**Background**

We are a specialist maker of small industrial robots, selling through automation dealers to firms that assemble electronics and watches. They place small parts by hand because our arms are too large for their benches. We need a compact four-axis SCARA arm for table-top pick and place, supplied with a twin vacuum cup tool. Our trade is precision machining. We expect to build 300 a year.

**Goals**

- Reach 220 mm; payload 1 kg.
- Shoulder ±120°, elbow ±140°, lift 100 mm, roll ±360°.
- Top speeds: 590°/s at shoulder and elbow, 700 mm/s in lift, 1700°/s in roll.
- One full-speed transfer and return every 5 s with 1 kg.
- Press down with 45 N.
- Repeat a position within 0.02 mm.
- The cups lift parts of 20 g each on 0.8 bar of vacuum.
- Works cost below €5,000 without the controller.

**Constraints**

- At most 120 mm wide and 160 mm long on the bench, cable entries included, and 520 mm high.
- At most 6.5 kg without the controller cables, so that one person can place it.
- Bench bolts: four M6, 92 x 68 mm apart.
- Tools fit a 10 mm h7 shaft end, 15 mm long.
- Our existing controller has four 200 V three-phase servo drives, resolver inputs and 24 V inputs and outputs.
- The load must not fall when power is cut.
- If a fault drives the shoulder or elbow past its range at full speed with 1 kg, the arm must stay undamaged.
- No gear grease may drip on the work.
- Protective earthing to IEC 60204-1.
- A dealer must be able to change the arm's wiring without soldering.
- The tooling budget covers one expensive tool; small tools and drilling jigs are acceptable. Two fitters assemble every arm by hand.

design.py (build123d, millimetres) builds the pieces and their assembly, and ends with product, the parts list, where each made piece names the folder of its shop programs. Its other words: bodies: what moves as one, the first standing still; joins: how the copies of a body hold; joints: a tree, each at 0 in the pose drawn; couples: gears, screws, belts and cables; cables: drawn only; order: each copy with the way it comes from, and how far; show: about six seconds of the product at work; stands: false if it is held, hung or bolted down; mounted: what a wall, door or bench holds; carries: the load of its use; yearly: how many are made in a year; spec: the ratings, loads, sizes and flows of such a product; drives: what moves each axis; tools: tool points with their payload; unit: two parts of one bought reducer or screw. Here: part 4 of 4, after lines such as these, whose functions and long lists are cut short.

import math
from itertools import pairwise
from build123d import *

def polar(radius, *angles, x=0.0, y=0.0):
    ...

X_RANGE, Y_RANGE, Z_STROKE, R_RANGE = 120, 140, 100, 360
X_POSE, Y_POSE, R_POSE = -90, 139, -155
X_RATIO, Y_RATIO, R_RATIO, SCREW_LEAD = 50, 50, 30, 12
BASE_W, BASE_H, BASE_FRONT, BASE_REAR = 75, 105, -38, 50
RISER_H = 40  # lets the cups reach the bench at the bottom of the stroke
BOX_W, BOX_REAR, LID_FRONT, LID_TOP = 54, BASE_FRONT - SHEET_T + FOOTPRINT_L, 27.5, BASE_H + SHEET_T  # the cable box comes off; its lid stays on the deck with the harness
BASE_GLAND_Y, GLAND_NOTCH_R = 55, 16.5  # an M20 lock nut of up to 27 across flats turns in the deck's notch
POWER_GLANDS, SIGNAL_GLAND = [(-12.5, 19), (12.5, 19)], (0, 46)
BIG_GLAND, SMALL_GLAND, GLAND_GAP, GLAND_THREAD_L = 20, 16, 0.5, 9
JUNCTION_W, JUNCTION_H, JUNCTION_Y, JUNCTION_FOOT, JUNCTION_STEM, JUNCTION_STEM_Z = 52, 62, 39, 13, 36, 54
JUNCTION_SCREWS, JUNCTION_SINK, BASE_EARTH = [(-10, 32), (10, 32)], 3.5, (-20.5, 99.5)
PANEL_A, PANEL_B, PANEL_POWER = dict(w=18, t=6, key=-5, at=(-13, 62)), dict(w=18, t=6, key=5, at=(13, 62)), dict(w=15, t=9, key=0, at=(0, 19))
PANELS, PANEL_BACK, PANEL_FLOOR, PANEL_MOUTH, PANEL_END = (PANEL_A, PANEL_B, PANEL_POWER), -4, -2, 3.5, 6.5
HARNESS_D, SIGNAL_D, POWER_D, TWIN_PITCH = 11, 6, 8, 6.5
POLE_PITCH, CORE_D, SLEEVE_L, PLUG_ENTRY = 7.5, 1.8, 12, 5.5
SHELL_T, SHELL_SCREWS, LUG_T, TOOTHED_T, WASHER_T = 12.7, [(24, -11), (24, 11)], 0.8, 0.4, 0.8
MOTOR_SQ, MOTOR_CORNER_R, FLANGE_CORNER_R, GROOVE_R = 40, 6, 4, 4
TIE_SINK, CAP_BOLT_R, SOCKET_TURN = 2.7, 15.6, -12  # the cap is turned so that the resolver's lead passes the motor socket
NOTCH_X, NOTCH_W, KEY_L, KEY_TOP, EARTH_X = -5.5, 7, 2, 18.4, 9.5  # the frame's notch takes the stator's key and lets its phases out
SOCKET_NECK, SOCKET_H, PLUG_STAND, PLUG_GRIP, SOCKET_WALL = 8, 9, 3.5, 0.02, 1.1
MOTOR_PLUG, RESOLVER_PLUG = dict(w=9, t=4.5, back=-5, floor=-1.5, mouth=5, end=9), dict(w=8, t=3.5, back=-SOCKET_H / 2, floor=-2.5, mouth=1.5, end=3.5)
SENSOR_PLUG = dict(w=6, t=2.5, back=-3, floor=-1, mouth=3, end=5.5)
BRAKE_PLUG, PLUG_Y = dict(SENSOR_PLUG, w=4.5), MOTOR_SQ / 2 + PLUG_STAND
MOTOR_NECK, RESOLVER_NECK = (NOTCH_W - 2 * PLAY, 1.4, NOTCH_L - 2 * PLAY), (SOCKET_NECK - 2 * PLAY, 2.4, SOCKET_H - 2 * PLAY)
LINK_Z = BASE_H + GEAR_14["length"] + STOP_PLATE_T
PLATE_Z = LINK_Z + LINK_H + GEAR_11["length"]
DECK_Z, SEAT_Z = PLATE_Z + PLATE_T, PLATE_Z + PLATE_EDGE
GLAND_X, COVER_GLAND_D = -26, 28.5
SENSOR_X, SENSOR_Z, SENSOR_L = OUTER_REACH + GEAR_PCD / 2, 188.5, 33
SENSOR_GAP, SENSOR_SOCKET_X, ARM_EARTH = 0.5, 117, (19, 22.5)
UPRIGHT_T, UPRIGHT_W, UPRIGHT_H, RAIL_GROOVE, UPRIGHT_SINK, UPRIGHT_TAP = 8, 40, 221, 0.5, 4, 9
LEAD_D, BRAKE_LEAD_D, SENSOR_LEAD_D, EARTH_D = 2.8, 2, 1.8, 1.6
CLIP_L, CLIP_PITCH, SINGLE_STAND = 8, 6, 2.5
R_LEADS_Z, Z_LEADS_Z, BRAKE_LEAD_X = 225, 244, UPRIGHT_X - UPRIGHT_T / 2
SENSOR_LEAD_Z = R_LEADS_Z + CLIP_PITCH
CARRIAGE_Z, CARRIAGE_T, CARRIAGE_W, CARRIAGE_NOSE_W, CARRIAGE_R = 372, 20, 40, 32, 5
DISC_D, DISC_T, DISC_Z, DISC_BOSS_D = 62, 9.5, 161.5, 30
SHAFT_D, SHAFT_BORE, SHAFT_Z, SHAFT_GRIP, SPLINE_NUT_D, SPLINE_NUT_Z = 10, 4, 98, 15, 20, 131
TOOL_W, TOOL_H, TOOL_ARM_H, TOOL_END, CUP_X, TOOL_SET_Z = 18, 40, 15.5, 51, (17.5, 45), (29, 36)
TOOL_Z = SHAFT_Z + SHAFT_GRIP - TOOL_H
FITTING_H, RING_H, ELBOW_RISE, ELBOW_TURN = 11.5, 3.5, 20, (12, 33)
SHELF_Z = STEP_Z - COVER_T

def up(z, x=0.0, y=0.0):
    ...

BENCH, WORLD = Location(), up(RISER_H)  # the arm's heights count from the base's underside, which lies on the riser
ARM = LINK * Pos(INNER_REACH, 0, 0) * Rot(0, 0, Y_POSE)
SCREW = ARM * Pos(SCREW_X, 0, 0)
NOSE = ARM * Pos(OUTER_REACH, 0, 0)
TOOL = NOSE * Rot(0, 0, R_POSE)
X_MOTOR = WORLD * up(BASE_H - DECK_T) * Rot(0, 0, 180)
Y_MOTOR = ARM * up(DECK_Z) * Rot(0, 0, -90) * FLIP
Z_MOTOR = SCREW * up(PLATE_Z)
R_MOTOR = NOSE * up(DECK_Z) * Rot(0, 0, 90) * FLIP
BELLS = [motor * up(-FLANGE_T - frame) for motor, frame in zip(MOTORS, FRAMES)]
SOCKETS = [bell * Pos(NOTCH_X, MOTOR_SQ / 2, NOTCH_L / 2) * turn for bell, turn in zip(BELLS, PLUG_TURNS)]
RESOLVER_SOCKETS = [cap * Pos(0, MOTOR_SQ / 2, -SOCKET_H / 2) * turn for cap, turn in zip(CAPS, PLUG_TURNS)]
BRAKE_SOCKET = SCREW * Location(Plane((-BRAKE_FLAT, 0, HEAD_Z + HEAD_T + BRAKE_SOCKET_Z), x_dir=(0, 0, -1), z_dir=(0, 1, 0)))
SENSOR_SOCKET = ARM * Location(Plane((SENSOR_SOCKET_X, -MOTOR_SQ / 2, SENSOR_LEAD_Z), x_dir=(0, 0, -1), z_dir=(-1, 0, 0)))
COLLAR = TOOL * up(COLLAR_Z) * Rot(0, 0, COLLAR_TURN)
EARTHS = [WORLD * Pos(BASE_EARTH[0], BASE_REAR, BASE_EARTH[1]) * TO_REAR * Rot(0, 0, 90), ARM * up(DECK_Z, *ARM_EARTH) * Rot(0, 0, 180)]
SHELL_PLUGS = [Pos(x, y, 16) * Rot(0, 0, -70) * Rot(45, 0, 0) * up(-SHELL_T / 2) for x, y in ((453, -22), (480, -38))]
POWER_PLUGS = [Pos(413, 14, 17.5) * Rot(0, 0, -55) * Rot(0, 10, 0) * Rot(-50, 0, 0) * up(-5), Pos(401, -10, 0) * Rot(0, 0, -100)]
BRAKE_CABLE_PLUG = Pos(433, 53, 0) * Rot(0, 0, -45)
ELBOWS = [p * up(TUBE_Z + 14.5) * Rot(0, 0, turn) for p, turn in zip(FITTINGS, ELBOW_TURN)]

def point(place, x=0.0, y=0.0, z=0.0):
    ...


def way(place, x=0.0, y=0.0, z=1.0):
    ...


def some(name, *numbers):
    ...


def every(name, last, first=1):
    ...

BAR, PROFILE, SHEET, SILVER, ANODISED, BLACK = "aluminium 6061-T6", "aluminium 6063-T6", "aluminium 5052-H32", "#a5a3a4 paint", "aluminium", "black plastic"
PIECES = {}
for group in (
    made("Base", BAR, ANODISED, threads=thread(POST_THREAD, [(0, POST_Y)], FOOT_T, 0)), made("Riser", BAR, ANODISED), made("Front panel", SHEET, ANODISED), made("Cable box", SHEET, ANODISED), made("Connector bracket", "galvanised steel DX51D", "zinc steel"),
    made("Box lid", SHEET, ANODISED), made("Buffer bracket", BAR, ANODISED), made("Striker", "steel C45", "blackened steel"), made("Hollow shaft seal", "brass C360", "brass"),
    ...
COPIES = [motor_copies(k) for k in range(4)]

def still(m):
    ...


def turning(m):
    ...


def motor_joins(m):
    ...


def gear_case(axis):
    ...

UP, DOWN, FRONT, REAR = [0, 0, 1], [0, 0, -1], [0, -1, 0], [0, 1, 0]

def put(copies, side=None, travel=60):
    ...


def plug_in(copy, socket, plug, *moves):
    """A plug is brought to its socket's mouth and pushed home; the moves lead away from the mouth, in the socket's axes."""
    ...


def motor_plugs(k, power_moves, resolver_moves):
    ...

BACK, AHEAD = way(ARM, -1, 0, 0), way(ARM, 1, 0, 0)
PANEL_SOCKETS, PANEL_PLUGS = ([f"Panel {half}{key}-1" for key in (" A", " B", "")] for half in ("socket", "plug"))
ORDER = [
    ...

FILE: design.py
    {"group": "outer arm", "steps": [
        put("Arm plate-1"), put(every("Gear O-ring", 2), DOWN), put("@Y gear", DOWN), put("@R gear", DOWN), put(every("Gear screw", 6), DOWN),
        put("Y stop-1", DOWN), put(every("Stop screw", 2), DOWN), put("Y stop sleeve-1", DOWN), put("Cup seal-1", UP),
        put("@Z motor", DOWN), put(COPIES[2]["screws"], DOWN), put("Origin sensor-1", UP), put("Sensor nut-1", UP), put("@R motor", UP), put(COPIES[3]["screws"], UP, 80),
        put("Coupling-1", UP), put(every("Block dowel", 2), UP), put("@ball screw", UP), put(every("Block screw", 4), UP), put(every("Coupling screw", 2), way(ARM, 0, -1, 0)),
        put("@guide", UP, 260), put(every("Upright screw", 3), BACK), put("@disc", DOWN), put(every("Disc screw", 6), DOWN),
        put(["Spline nut-1", "Spline shaft-1"], DOWN, 320), put(every("Spline nut screw", 4), DOWN, 90), put("Lock nut-2", UP), put(every("Ball nut screw", 4), UP, 90),
        put(["Head bearing inner-1", "Head bearing outer-1"], UP), put("Screw head-1", UP), put(every("Head screw", 2), UP), put(every("Cover spacer", 2), UP),
        put(["Brake-1", "Brake disc-1", "Brake socket-1"], UP), put(every("Brake screw", 3), UP),
        put("@Y motor", UP, 260), put(COPIES[1]["screws"], UP, 80), put("Toothed washer-2", UP), put("Earth lug-2", UP), put("Earth screw-2", UP),
        put([*some("Triple clip", 1, 3), "Sensor socket-1"], way(ARM, 0, -1, 0)), put(["Triple clip-2", *every("Single clip", 2)], way(ARM, 0, 1, 0)),
        put("Upper damper-1", DOWN), put("Stop collar-1", DOWN), put("Collar screw-1", way(COLLAR, 0, -1, 0)),
        put("Inner link-1", DOWN, 90), put(every("Elbow screw", 6), DOWN), put("Striker-1", DOWN), put("Striker screw-1", DOWN)]},
    put("Stop plate-1", UP), put("@outer arm", UP, 100), put(every("Shoulder screw", 6), UP),
    put("@support", UP, 120), put(every("Support screw", 2), UP, 130),
    *motor_plugs(1, [(40, 0, 0)], [(-40, 0, 0)]), *motor_plugs(2, [(0, 40, 0)], [(0, 5, 0), (0, 0, 14), (0, 40, 0)]), *motor_plugs(3, [(0, 40, 0)], [(0, 40, 0)]),
    plug_in("Sensor plug-1", SENSOR_SOCKET, SENSOR_PLUG, (0, 20, 0)), put("Brake plug-1", way(BRAKE_SOCKET), 30), put("Lead grommet-1", UP, 15),
    put("@cover", UP, 280), put("Rear bracket-1", UP), put([*every("Cover screw", 2), *every("Rear bracket screw", 2)], UP), put("Access plate-1", UP), put(every("Access screw", 2) + every("Tower screw", 2), UP),
    {"group": "tool", "steps": [put("Tool bracket-1"), put(["Small cup stem-1", "Large cup stem-1"], DOWN), put(["Small cup-1", "Large cup-1"], DOWN),
                                *(put([f"Air fitting-{n}", f"Release ring-{n}"], UP) for n in (1, 2)), put(every("Air tube", 2), UP), *(put([f"Air reducer-{n}", f"Reducer collet-{n}"], UP) for n in (1, 2))]},
    put("@tool", DOWN, 30), put(every("Set screw", 2), way(TOOL, 0, -1, 0), 12),
    *({"put": [elbow], "path": [[0, 0, 6], [-20, -60, 0]]} for elbow in every("Air elbow", 2)),
    put("Riser-1", DOWN),
    put(["Signal plug-2", *every("Power plug", 2), "Brake cable plug-1"], UP), put("Signal plug-1", UP),
]


def lead(body, place, d, finish, *turns):
    """A lead along straight runs, bent at 3.2 times its diameter."""
    turns, radius = [Vector(t) for t in turns], 3.2 * d
    runs = [(b - a).normalized() for a, b in pairwise(turns)]
    through = [(turns[0], runs[0])]
    for corner, (a, b) in zip(turns[1:], pairwise(runs)):
        cut = radius * math.tan(math.radians(a.get_angle(b)) / 2)
        through += [(corner - a * cut, a), (corner + b * cut, b)]
    through.append((turns[-1], runs[-1]))
    through = [stop for before, stop in zip([None, *through], through) if before is None or (stop[0] - before[0]).length > 0.2]
    return {"d": d, "finish": finish, "through": [[body, point(place, *p), way(place, *v)] for p, v in through]}


def flowing(body, points, first, last):
    """Points of a cable that lies freely, each heading from the one before to the one after."""
    points = [Vector(p) for p in points]
    ways = [Vector(first), *(((b - a).normalized() + (c - b).normalized()).normalized() for a, b, c in zip(points, points[1:], points[2:])), Vector(last)]
    return [[body, point(BENCH, *p), way(BENCH, *v)] for p, v in zip(points, ways)]


def coil(lanes):
    """Turns that run clockwise, each in its lane from 0 inside to 1 outside; they change lanes behind the coil."""
    points = []
    for lane, following in pairwise(lanes):
        for k, (angle, inner, outer) in enumerate(COIL_SECTIONS):
            share = lane + (following - lane) * max(k - 4, 0) / 4
            radius, z = (a + (b - a) * share for a, b in zip(inner, outer))
            points.append((*polar(radius, angle, x=COIL_X, y=COIL_Y)[0], z))
    return points


def robot_cable(d, finish, x, z, way_out, lanes, way_on, end, stray=None):
    gland, turns = [(x, y, RISER_H + z) for y in (GLAND_MOUTH, BOX_REAR, BOX_REAR + 30)], coil(lanes)
    if stray:
        turns[4:6] = stray
    free = flowing("base", [gland[2], *way_out, *turns, *way_on, point(end)], REAR, way(end, 1, 0, 0))
    return {"d": d, "finish": finish, "through": [["base", list(p), REAR] for p in gland[:2]] + free}


def shrink_sleeve(d, end):
    """Black tube over the last of a robot cable's sheath."""
    return lead("base", end, d, POWER, (-SLEEVE_L, 0, 0), (0, 0, 0))


def plug_cores(end, plug):
    """The cores that fan out of a motor cable into its plug, one drawn for each two poles."""
    return [{"d": CORE_D, "finish": finish, "through": [["base", point(end, 0, k * CORE_D), way(end, 1, 0, 0)], ["base", point(plug, 0, k * POLE_PITCH, 5), way(plug, 1, 0, 0)]]}
            for k, finish in zip((-1.5, -0.5, 0.5, 1.5), (EARTH, "white plastic", "red plastic", BLACK))]


def cable_tie(d, centre, heading, wide, high, tail):
    """A nylon tie round a bundle that runs along this heading, its tail laid over the top."""
    place = Pos(*centre) * Rot(0, 0, heading) * Rot(0, 0, 90)
    loop = [((wide / 2 * math.sin(a), 0, high / 2 * math.cos(a)), (math.cos(a), 0, -math.sin(a))) for a in (k * math.pi / 2 for k in range(4))]
    return {"d": d, "finish": "#e8e2d6 plastic", "through": [["base", point(place, *p), way(place, *v)] for p, v in [*loop, ((0, 0, high / 2 + d), (1, 0, 0)), ((tail, 0, high / 2 + d), (1, 0, 0))]]}

def motor_leads(k):
    """Three phases from the coils to the motor socket, and three pairs from the resolver to its own."""
    body, bell, neck = "base" if k == 0 else "outer arm", BELLS[k], MOTOR_SQ / 2 - RESOLVER_NECK[1]
    phases = [lead(body, bell, 1.1, f"{colour} plastic", (NOTCH_X + x, 12.5, 4.5), (NOTCH_X + x, MOTOR_SQ / 2 - MOTOR_NECK[1], 4.5)) for x, colour in zip((-1.2, 0, 1.2), ("red", "white", "black"))]
    return phases + [lead(body, bell, 1, f"{colour} plastic", (x, 11, -12.2), point(Rot(0, 0, SOCKET_TURN), x, neck, -12.2)) for x, colour in zip((-2, 0, 2), ("orange", "blue", "grey"))]


def plug_end(place, socket, plug):
    """Where the lead leaves a plug, as seen from this place."""
    return point(place.inverse() * socket, 0, PLUG_STAND, plug["end"])


def arm_lead(d, finish, angle, z, *turns):
    """Leaves the harness at this angle on its ring of leads, and falls to z."""
    spot = polar(LEAD_RING, angle, x=GLAND_X)[0]
    return lead("outer arm", ARM, d, finish, (*spot, MOUTH), (*spot, z), *turns)


def base_lead(d, finish, angle, z, x, panel):
    """Leaves the harness at this angle, crosses above the connector bracket at z, and enters its socket from the front."""
    spot, low, back = polar(LEAD_RING, angle, y=BASE_GLAND_Y)[0], panel["at"][1], JUNCTION_Y + PANEL_BACK
    return lead("base", WORLD, d, finish, (*spot, BASE_MOUTH), (*spot, z), (x, back - 9, z), (x, back - 9, low), (x, back, low))


def signal_tail(d, finish, start, x, panel):
    """From the twin gland to a signal plug, in a loop up the back of the cable box: the slack for taking it off."""
    (low, top), (front, back), z, height = SIGNAL_LOOP_Z, SIGNAL_LOOP_Y, SIGNAL_GLAND[1], panel["at"][1]
    return lead("base", WORLD, d, finish, (start, GLAND_MOUTH, z), (start, TAIL_Y, z), (start, TAIL_Y, low - 6), ((start + x) / 2, back, low), (x, back, top), (x, front, top),
                (x, front, top - 12.5), (x, GLAND_MOUTH, height), (x, PLUG_BACK, height))


def power_tail(start, side, top, x):
    """From a small gland to the power plug, in an arch across the cable box: the slack for taking it off."""
    z, y = POWER_GLANDS[0][1], POWER_LOOP_Y
    return lead("base", WORLD, LEAD_D, POWER, (start, GLAND_MOUTH, z), (start, TAIL_Y, z), (side, y, 2 * z), (side, y, top), (x, y, top), (x, TAIL_Y + 4, z), (x, PLUG_BACK, z))


def x_lead(finish, side, end, *way_in):
    """From a gland to the X motor, over a hump beside it that is the slack for taking off the cable box."""
    x, (back, front), (low, top) = side * HUMP_X, HUMP_Y, HUMP_Z
    return lead("base", WORLD, LEAD_D, finish, *way_in, (x, back, way_in[-1][2]), (x, back, top), (x, front, top), (x, front, low), (*end[:2], low), end)


COIL_X, COIL_Y = 225, 80
COIL_SECTIONS = [(-22, (129, 26), (184, 18)), (-66, (125, 29), (185, 4)), (-106, (130, 30), (196, 4)), (-144, (131, 30), (173, 4)),  # angle; radius and height inside, and outside
                 (160, (118, 26), (147, 6)), (110, (114, 4), (162, 24)), (60, (168, 4), (196, 22)), (22, (157, 6), (192, 22))]
GREY, POWER, SIGNAL, EARTH = "#8b8785 rubber", "black rubber", "#8b8785 rubber", "#8fb52a plastic"
BRAKE, LEAD_RING = "blue plastic", 4.1
MOUTH, BASE_MOUTH, GLAND_MOUTH, PLUG_BACK = SHELF_Z - GLAND_THREAD_L, LID_TOP - GLAND_THREAD_L, BOX_REAR - GLAND_THREAD_L, JUNCTION_Y + PANEL_END
TAIL_Y, POWER_LOOP_Y, SIGNAL_LOOP_Y, SIGNAL_LOOP_Z = (GLAND_MOUTH + PLUG_BACK) / 2, 48, (51, 69), (67, 92)
HUMP_X, HUMP_Y, HUMP_Z, EARTH_LOOP_Y, EARTH_LOOP_Z = 26, (30, 10), (26, 85), 40, (77, 91)
SHEATH_ENDS = [Pos(406, 44, 24) * Rot(0, 0, -70) * Rot(0, 15, 0) * Rot(-50, 0, 0), Pos(402, 22, 6) * Rot(0, 0, -92)]
SHELL_ENTRIES = [plug * up(PLUG_ENTRY) for plug in SHELL_PLUGS]
X_POWER, Y_POWER, Z_POWER, R_POWER = (plug_end(place, socket, MOTOR_PLUG) for place, socket in zip((WORLD, ARM, ARM, ARM), SOCKETS))
X_SIGNAL, Y_SIGNAL, Z_SIGNAL, R_SIGNAL = (plug_end(place, socket, RESOLVER_PLUG) for place, socket in zip((WORLD, ARM, ARM, ARM), RESOLVER_SOCKETS))
BRAKE_END, SENSOR_END = plug_end(ARM, BRAKE_SOCKET, BRAKE_PLUG), plug_end(ARM, SENSOR_SOCKET, SENSOR_PLUG)
POWER_Z, SIGNAL_Z, BRAKE_LEAD_Y, BARREL = POWER_GLANDS[0][1], SIGNAL_GLAND[1], UPRIGHT_W / 2 + SINGLE_STAND, TOOTHED_T + 1.5
# Rails, all from the controller, which holds the fuses and whose stop circuit cuts motor power and the brake's 24 V:
#   200 V three-phase from four servo drives on 0.2 mm2 cores, 0.6 A rated on X and 0.4 A on Y, Z and R; the drives limit the peaks to what the gears
#     bear, X 1.7 A, Y 1.0 A, Z 1.2 A, R 0.9 A; after the 0.004 to 0.008 N m of its one rubbing seal, R gives its rated torque up to 540 degrees a second, and 0.54 to 0.62 N m at top speed:
#     grey robot cables (X and Y; Z and R; 8 cores each) > X's Motor plug, or Panel plug and socket (12 poles in all) > harness > Motor plug > stator
#   7 V 10 kHz, 50 mA for each resolver, three screened pairs to the drives' converters, in no plug with the 200 V:
#     black robot cables > X's Resolver plug, or Panel plug and socket A (Y) and B (Z, R) > harness > Resolver plug > resolver
#   24 V 10 mA at the origin input: first black cable > Panel plug and socket A (10 poles in all) > harness > Sensor plug > Origin sensor
#   24 V 0.2 A from the brake output: Brake cable plug > second black cable > Panel plug and socket B (16 poles in all) > harness > Brake plug > Brake
#   protective earth: the installer's 2 mm2 wire (0.03 ohm in 3.5 m) > Ground lug on the base's outside > base > Earth lug-1 > one unbroken 0.5 mm2 core of the harness (0.03 ohm) >
#     Earth lug-2 on the arm plate; besides it, the fourth core of each motor lead > Earth tag on the frame that holds the stator; each lug and tag holds one wire and lies on
#     a toothed washer, on a seat that is free of anodising; motor housings, cable box, lid, buffer bracket and riser have a conducting finish, as has the base's underside where it lies on the riser
# Origins are set from the marked start pose, with the arm straight out to the front: by hand, the stop plate's tick is put over the buffer bracket's, and the arm plate's notch over the link's tick.
#   1. Z rises to its stop.  2. R turns to its sensor, then until the tool points straight ahead.  3. X runs to its - stop with the arm straight, and back.
#   4. Y runs to its + stop with X at 0, and back.  These ways are clear even from a start that is 20 degrees off in X and Y.
#   The controller stores each resolver's angle at its stop and takes the turn that lies nearest; the arm must end on its marks again, where a wrong turn (7.2 degrees) would show
CABLES = [
    {"d": HARNESS_D, "finish": POWER, "through": [
        ["outer arm", point(ARM, GLAND_X, 0, MOUTH), UP], ["outer arm", point(ARM, GLAND_X, 0, 358), UP], ["outer arm", point(WORLD, -136, 56, 409), [-0.05, 1, 0]], ["outer arm", point(WORLD, -118, 112, 352), [0.45, 0.25, -0.85]],
        ["base", point(WORLD, 0, BASE_GLAND_Y, 142), DOWN], ["base", point(WORLD, 0, BASE_GLAND_Y, BASE_MOUTH), DOWN]]},
    robot_cable(POWER_D, GREY, *POWER_GLANDS[0], [(-20, 142, 52), (-44, 209, 22), (-42, 320, 6), (55, 425, 6), (171, 390, 18), (229, 309, 22), (234, 193, 40), (250, 112, 42), (335, 86, 42)],
                (0.13, 0.72, 1, 1), [(398, 82, 31)], SHEATH_ENDS[0]),
    robot_cable(POWER_D, GREY, *POWER_GLANDS[1], [(-4, 150, 52), (-33, 210, 22), (-32, 316, 6), (58, 414, 4), (170, 388, 9), (232, 316, 14), (263, 240, 30), (300, 182, 34), (352, 125, 34)],
                (0, 0.42, 0.6, 0.7), [(398, 75, 10)], SHEATH_ENDS[1]),
    robot_cable(SIGNAL_D, POWER, SIGNAL_GLAND[0] - TWIN_PITCH / 2, SIGNAL_Z, [(-2, 170, 60), (0, 300, 7), (72, 402, 3), (168, 382, 3), (232, 318, 6), (270, 255, 24), (325, 205, 30), (368, 130, 30)],
                (0.33, 0.51, 0.81, 0.5), [(404, 80, 17), (423, 36, 13), (441, 10, 15)], SHELL_ENTRIES[0]),
    robot_cable(SIGNAL_D, POWER, SIGNAL_GLAND[0] + TWIN_PITCH / 2, SIGNAL_Z, [(5, 170, 60), (8, 310, 18), (75, 436, 14), (177, 400, 22), (232, 317, 27), (276, 265, 34), (319, 195, 40), (358, 110, 42)],
                (0.24, 0.3, 0.9, 0.85), [(410, 90, 14), (423, 46, 6), (439, 24, 6), (461, -2, 10)], SHELL_ENTRIES[1], stray=[(92, 110, 30), (92, 172, 42), (128, 210, 44), (178, 192, 34), (241, 203, 16)]),
    {"d": 3, "finish": POWER, "through": flowing("base", [(410, 90, 14), point(BRAKE_CABLE_PLUG, z=PLUG_ENTRY)], (0, -1, -0.2), way(BRAKE_CABLE_PLUG, 1, 0, 0))},  # the brake's branch
    *(shrink_sleeve(POWER_D + 1, end) for end in SHEATH_ENDS + SHELL_ENTRIES), *(core for pair in zip(SHEATH_ENDS, POWER_PLUGS) for core in plug_cores(*pair)),
    *(cable_tie(2, centre, heading, 18, 29, 4) for centre, heading in (((231, 315, 16), -60), ((236, 250, 17), 20), ((311, 229, 16), -20))),
    cable_tie(3, (99, 132, 20), 70, 42, 36, 5), cable_tie(3, (386, 84, 24), 90, 56, 44, 80),
    # in the base: the X motor's leads come straight from the robot cables; all others pass the connector bracket
    x_lead(POWER, 1, X_POWER, (14, GLAND_MOUTH, POWER_Z), (14, 58, POWER_Z), (HUMP_X, 44, POWER_Z)),
    x_lead(SIGNAL, -1, X_SIGNAL, (-6.3, GLAND_MOUTH, SIGNAL_Z), (-6.3, TAIL_Y, SIGNAL_Z), (-24.8, TAIL_Y, SIGNAL_Z)),
    power_tail(-11, -18, 54.5, 0), power_tail(-14, -21, 57.5, 3), power_tail(11, 24, 56, 6),
    signal_tail(LEAD_D, SIGNAL, -1.5, -10, PANEL_A), signal_tail(SENSOR_LEAD_D, SIGNAL, -3.9, -13, PANEL_A),
    signal_tail(LEAD_D, SIGNAL, 1.5, 10, PANEL_B), signal_tail(LEAD_D, SIGNAL, 4.4, 13.5, PANEL_B), signal_tail(BRAKE_LEAD_D, BRAKE, 6.9, 17, PANEL_B),
    *(base_lead(LEAD_D, POWER, angle, 88, x, PANEL_POWER) for angle, x in ((230, -3.5), (270, 0), (310, 3.5))),
    base_lead(LEAD_D, SIGNAL, 150, 83, -11, PANEL_A), base_lead(SENSOR_LEAD_D, SIGNAL, 110, 77, -17, PANEL_A),
    base_lead(LEAD_D, SIGNAL, 350, 85, 9, PANEL_B), base_lead(LEAD_D, SIGNAL, 30, 81, 14, PANEL_B), base_lead(BRAKE_LEAD_D, BRAKE, 70, 76, 19, PANEL_B),
    lead("base", WORLD, EARTH_D, EARTH, *((*polar(LEAD_RING, 190, y=BASE_GLAND_Y)[0], z) for z in (BASE_MOUTH, EARTH_LOOP_Z[1])), *((BASE_EARTH[0], EARTH_LOOP_Y, z) for z in EARTH_LOOP_Z[::-1]),
         (BASE_EARTH[0], BASE_REAR + BARREL, EARTH_LOOP_Z[0]), point(WORLD.inverse() * EARTHS[0], 9, 0, BARREL)),
    # in the outer arm
    arm_lead(LEAD_D, POWER, 40, 270, (*Y_POWER[:2], 258), Y_POWER), arm_lead(LEAD_D, SIGNAL, 320, 270, (*Y_SIGNAL[:2], 258), Y_SIGNAL),
    arm_lead(LEAD_D, POWER, 120, 280, (-20, PLUG_Y, 266), (2, PLUG_Y, Z_LEADS_Z), (*Z_POWER[:2], Z_LEADS_Z), Z_POWER),
    arm_lead(LEAD_D, SIGNAL, 80, 289, (-15, PLUG_Y, 274), *((x, PLUG_Y, Z_LEADS_Z + CLIP_PITCH) for x in (9, Z_SIGNAL[0])), (Z_SIGNAL[0], PLUG_Y, Z_SIGNAL[2])),
    arm_lead(LEAD_D, POWER, 240, 277, (-20, -PLUG_Y, 261), *((x, y, R_LEADS_Z) for x, y in ((14, -PLUG_Y), (R_POWER[0], -PLUG_Y), R_POWER[:2])), R_POWER),
    arm_lead(LEAD_D, SIGNAL, 200, 266, (-25, -PLUG_Y, 250), *((x, y, R_LEADS_Z - CLIP_PITCH) for x, y in ((7, -PLUG_Y), (R_SIGNAL[0], -PLUG_Y), R_SIGNAL[:2])), R_SIGNAL),
    arm_lead(SENSOR_LEAD_D, SIGNAL, 280, 288, (-16, -PLUG_Y, 270), (20, -PLUG_Y, SENSOR_LEAD_Z), SENSOR_END),
    lead("outer arm", ARM, SENSOR_LEAD_D, SIGNAL, *((x, y, SENSOR_LEAD_Z) for x, y in ((SENSOR_SOCKET_X - SENSOR_PLUG["back"], -PLUG_Y), (127, -PLUG_Y), (SENSOR_X, -14), (SENSOR_X, 0))), (SENSOR_X, 0, SENSOR_Z + SENSOR_L)),
    arm_lead(BRAKE_LEAD_D, BRAKE, 0, 291, *((x, BRAKE_LEAD_Y, z) for x, z in ((10, 291), (BRAKE_LEAD_X, 291), (BRAKE_LEAD_X, 420), (BRAKE_END[0], 438), (BRAKE_END[0], BRAKE_END[2]))), BRAKE_END),
    arm_lead(EARTH_D, EARTH, 160, 262, (-27, ARM_EARTH[1], 244), *((x, ARM_EARTH[1], DECK_Z + BARREL) for x in (-27, ARM_EARTH[0] - 9))),
    *(cable for k in range(4) for cable in motor_leads(k)),
]


def hinge(name, on, moves, place, **more):
    return {"name": name, "type": "hinge", "on": on, "moves": moves, "at": point(place), "axis": UP, **more}


product = {
    "name": "Table-top SCARA robot, 220 mm reach",
    "yearly": 300,
    "pieces": PIECES,
    "bodies": {
        "base": ["Base-1", "Riser-1"],
        "inner link": ["Inner link-1", "Stop plate-1", "X gear output-1", "Y gear output-1", "Striker-1", "Striker screw-1", "Shoulder dowel-1", "Dowel-1", *every("Shoulder screw", 6), *every("Elbow screw", 6)],
        "outer arm": ["Arm plate-1", *(c for m in COPIES[1:] for c in still(m)), *gear_case("Y"), *gear_case("R"), *every("Gear O-ring", 2), *some("Motor O-ring", 2, 3), *every("Gear screw", 6),
                      "Y stop-1", "Y stop sleeve-1", *every("Stop screw", 2), "Origin sensor-1", "Sensor nut-1", "Sensor socket-1", "Sensor plug-1", "Harness support-1", *every("Support screw", 2), "Large gland-1", "Large gland nut-1",
                      "Earth lug-2", "Toothed washer-2", "Earth screw-2", "Cover-1", "Rear bracket-1", *every("Cover screw", 2), *every("Rear bracket screw", 2), *every("Clinch nut", 6, 3), *every("Insert", 2), "Access plate-1", *every("Access screw", 2),
                      "Bearing block-1", *every("Block screw", 4), *every("Block dowel", 2), *every("Thrust bearing outer", 2), "Bearing retainer-1", *every("Retainer screw", 4), "Lower damper-1",
                      "Upright-1", *every("Upright screw", 3), "Upright shim-1", "Rail-1", *every("Rail screw", 7), "Screw head-1", *every("Head screw", 2), *every("Cover spacer", 2), *every("Tower screw", 2),
                      "Head bearing outer-1", "Brake-1", "Brake socket-1", "Brake plug-1", *every("Brake screw", 3), "Lead grommet-1", *every("Triple clip", 3), *every("Single clip", 2)],
        "carriage": ["Carriage-1", "Slider-1", *every("Slider screw", 4), "Ball nut-1", *every("Ball nut screw", 4), *every("Thrust bearing outer", 4, 3), "Bearing retainer-2", *every("Retainer screw", 8, 5)],
        "shaft": ["Spline shaft-1", *every("Thrust bearing inner", 4, 3), "Lock nut-2", "Stop collar-1", "Collar screw-1", "Upper damper-1", "Tool bracket-1", *every("Set screw", 2),
                  *(c for name in ("Air fitting", "Release ring", "Air tube", "Reducer collet", "Air reducer", "Air elbow") for c in every(name, 2)),
                  "Small cup stem-1", "Small cup-1", "Large cup stem-1", "Large cup-1"],
        "roll disc": ["Roll disc-1", "R gear output-1", "Cup seal-1", "Dowel-2", *every("Disc screw", 6), "Origin dog-1", "Dog nut-1", "Spline nut-1", *every("Spline nut screw", 4)],
        "X rotor": [*turning(COPIES[0]), "X wave generator-1", "Cam washer-1", "Cam screw-1"],
        "Y rotor": [*turning(COPIES[1]), "Y wave generator-1", "Cam washer-2", "Cam screw-2"],
        "Z rotor": [*turning(COPIES[2]), "Coupling-1", *every("Coupling screw", 2), "Ball screw-1", "Lock nut-1", *every("Thrust bearing inner", 2), "Head bearing inner-1", "Brake disc-1"],
        "R rotor": [*turning(COPIES[3]), "R wave generator-1"],
    },
    # glue on metal seats is retaining compound; all screws but those of the covers and the earths are set with threadlocker
    "joins": [
        *(join for m in COPIES for join in motor_joins(m)),
        ["R wave generator-1", "Hollow shaft-1", "glue"], ["Hollow resolver rotor-1", "Hollow shaft-1", "glue"], ["Cup seal-1", "R gear output-1", "press"],
        ["Coupling-1", "Motor shaft-2", "clamp"], ["Coupling-1", "Ball screw-1", "clamp"],
        ["Brake disc-1", "Ball screw-1", "press"],  # its hub is set-screwed on the flat, and the disc floats on the hub
        ["Head bearing inner-1", "Ball screw-1", "press"], ["Stop collar-1", "Spline shaft-1", "clamp"],
        ["X stop sleeve-1", "Stop post-1", "glue"], ["Y stop sleeve-1", "Y stop-1", "glue"], ["Lower damper-1", "Bearing retainer-1", "glue"], ["Upper damper-1", "Stop collar-1", "glue"],
        # the dowels are m6, drawn at their nominal size
        ["Shoulder dowel-1", "X gear output-1", "press"], ["Dowel-1", "Y gear output-1", "press"], ["Dowel-2", "R gear output-1", "press"],
        *([pin, "Arm plate-1", "press"] for pin in every("Block dowel", 2)), *([pin, "Base-1", "press"] for pin in every("Buffer dowel", 2)),
        *([c, "Connector bracket-1", "press"] for c in every("Clinch nut", 2)), *([c, "Harness support-1", "press"] for c in every("Clinch nut", 6, 3)),
        *([c, "Cover-1", "press"] for c in every("Insert", 2)),  # knurled, and melted into their bosses
        ["Lead grommet-1", "Arm plate-1", "glue"], *([c, "Upright-1", "glue"] for c in every("Triple clip", 2) + every("Single clip", 2)), *([c, "Long frame-2", "glue"] for c in ("Triple clip-3", "Sensor socket-1")),
        *([c, "Connector bracket-1", "snap"] for c in PANEL_SOCKETS),
        *([*pair, "press"] for pair in (*zip(PANEL_PLUGS, PANEL_SOCKETS), ("Sensor plug-1", "Sensor socket-1"), ("Brake plug-1", "Brake socket-1"))),  # the plugs latch too
        *([f"{a}-{n}", f"{b}-{n}", "press"] for n in (1, 2) for a, b in (("Air tube", "Air fitting"), ("Air reducer", "Air tube"), ("Air elbow", "Air reducer"))),  # gripped by push-in collets
        ["Small cup-1", "Small cup stem-1", "press"], ["Large cup-1", "Large cup stem-1", "press"],
    ],
    # the ranges are the controller's; the urethane sleeves, buffers and dampers of X, Y and Z stand just beyond them
    # the controller also keeps the tool out of the base and the harness; the riser lets this tool use the last 40 mm of Z
    "joints": [
        hinge("X", "base", "inner link", WORLD * up(LINK_Z), range=[-X_RANGE - X_POSE, X_RANGE - X_POSE]),
        hinge("Y", "inner link", "outer arm", ARM * up(PLATE_Z), range=[-Y_RANGE - Y_POSE, Y_RANGE - Y_POSE]),
        {"name": "Z", "type": "slide", "on": "outer arm", "moves": "carriage", "at": point(SCREW, z=CARRIAGE_Z), "axis": UP, "range": [-Z_STROKE, 0]},
        hinge("R", "carriage", "shaft", NOSE * up(CARRIAGE_Z), range=[-R_RANGE - R_POSE, R_RANGE - R_POSE]),
        hinge("R output", "outer arm", "roll disc", NOSE * up(DISC_Z)),
        hinge("X rotor", "base", "X rotor", X_MOTOR), hinge("Y rotor", "outer arm", "Y rotor", Y_MOTOR), hinge("Z rotor", "outer arm", "Z rotor", Z_MOTOR), hinge("R rotor", "outer arm", "R rotor", R_MOTOR),
    ],
    "couples": [
        {"follows": "X rotor", "drive": "X", "ratio": -X_RATIO, "between": ["X wave generator-1", "X gear output-1"], "unit": True},
        {"follows": "Y rotor", "drive": "Y", "ratio": Y_RATIO, "between": ["Y wave generator-1", "Y gear output-1"], "unit": True},
        {"follows": "Z rotor", "drive": "Z", "ratio": -360 / SCREW_LEAD, "between": ["Ball screw-1", "Ball nut-1"], "unit": True},
        {"follows": "R output", "drive": "R", "ratio": 1, "between": ["Spline nut-1", "Spline shaft-1"], "unit": True},
        {"follows": "R rotor", "drive": "R output", "ratio": -R_RATIO, "between": ["R wave generator-1", "R gear output-1"], "unit": True},
    ],
    "drives": [
        {"joint": "X", "by": ["X stator-1", "X magnet-1"], "rated": 5.5, "peak": 16, "speed": 590},
        {"joint": "Y", "by": ["Stator-1", "Magnet-1"], "rated": 3.3, "peak": 8.3, "speed": 590},
        {"joint": "Z", "by": ["Stator-2", "Magnet-2"], "rated": 45, "peak": 135, "speed": 700, "brake": True},
        {"joint": "R", "by": ["R stator-1", "R magnet-1"], "rated": 2, "peak": 4.5, "speed": 1700},
    ],
    "tools": [{"on": "Spline shaft-1", "at": point(TOOL, z=SHAFT_Z), "payload_kg": 1}],
    "carries": [{"on": ["Tool bracket-1"], "newtons": 10}],
    "cables": CABLES,
    "order": ORDER,
    "show": [
        {"move": {"X": 45, "Y": -70, "R": 60}, "seconds": 1.2}, {"move": {"Z": -55}, "seconds": 0.5}, {"move": {"Z": 0}, "seconds": 0.5},
        {"move": {"X": 135, "Y": -180, "R": 400}, "seconds": 1.5}, {"move": {"Z": -55}, "seconds": 0.5}, {"move": {"Z": 0}, "seconds": 0.5}, {"move": {"X": 0, "Y": 0, "R": 0}, "seconds": 1.5},
    ],
    "stands": False,
    "mounted": ["Base-1", "Riser-1"],  # by the same four bench bolts
    "spec": {"grams": 6000, "volts": 200, "watts": 140,
             "flows": [{"of": "air", "bar": 0.8, "in": point(TOOL, x, 0, TOOL_Z - low), "out": point(elbow, 0, 19, ELBOW_RISE), "bore": 1.4} for elbow, x, low in zip(ELBOWS, CUP_X, (12, 11))],
             "loads": [{"on": "Spline shaft-1", "newtons": 45, "way": UP, "at": point(TOOL, z=SHAFT_Z)}, {"joint": "X", "newton_metres": 16}, {"joint": "Y", "newton_metres": 8.3}]},
}
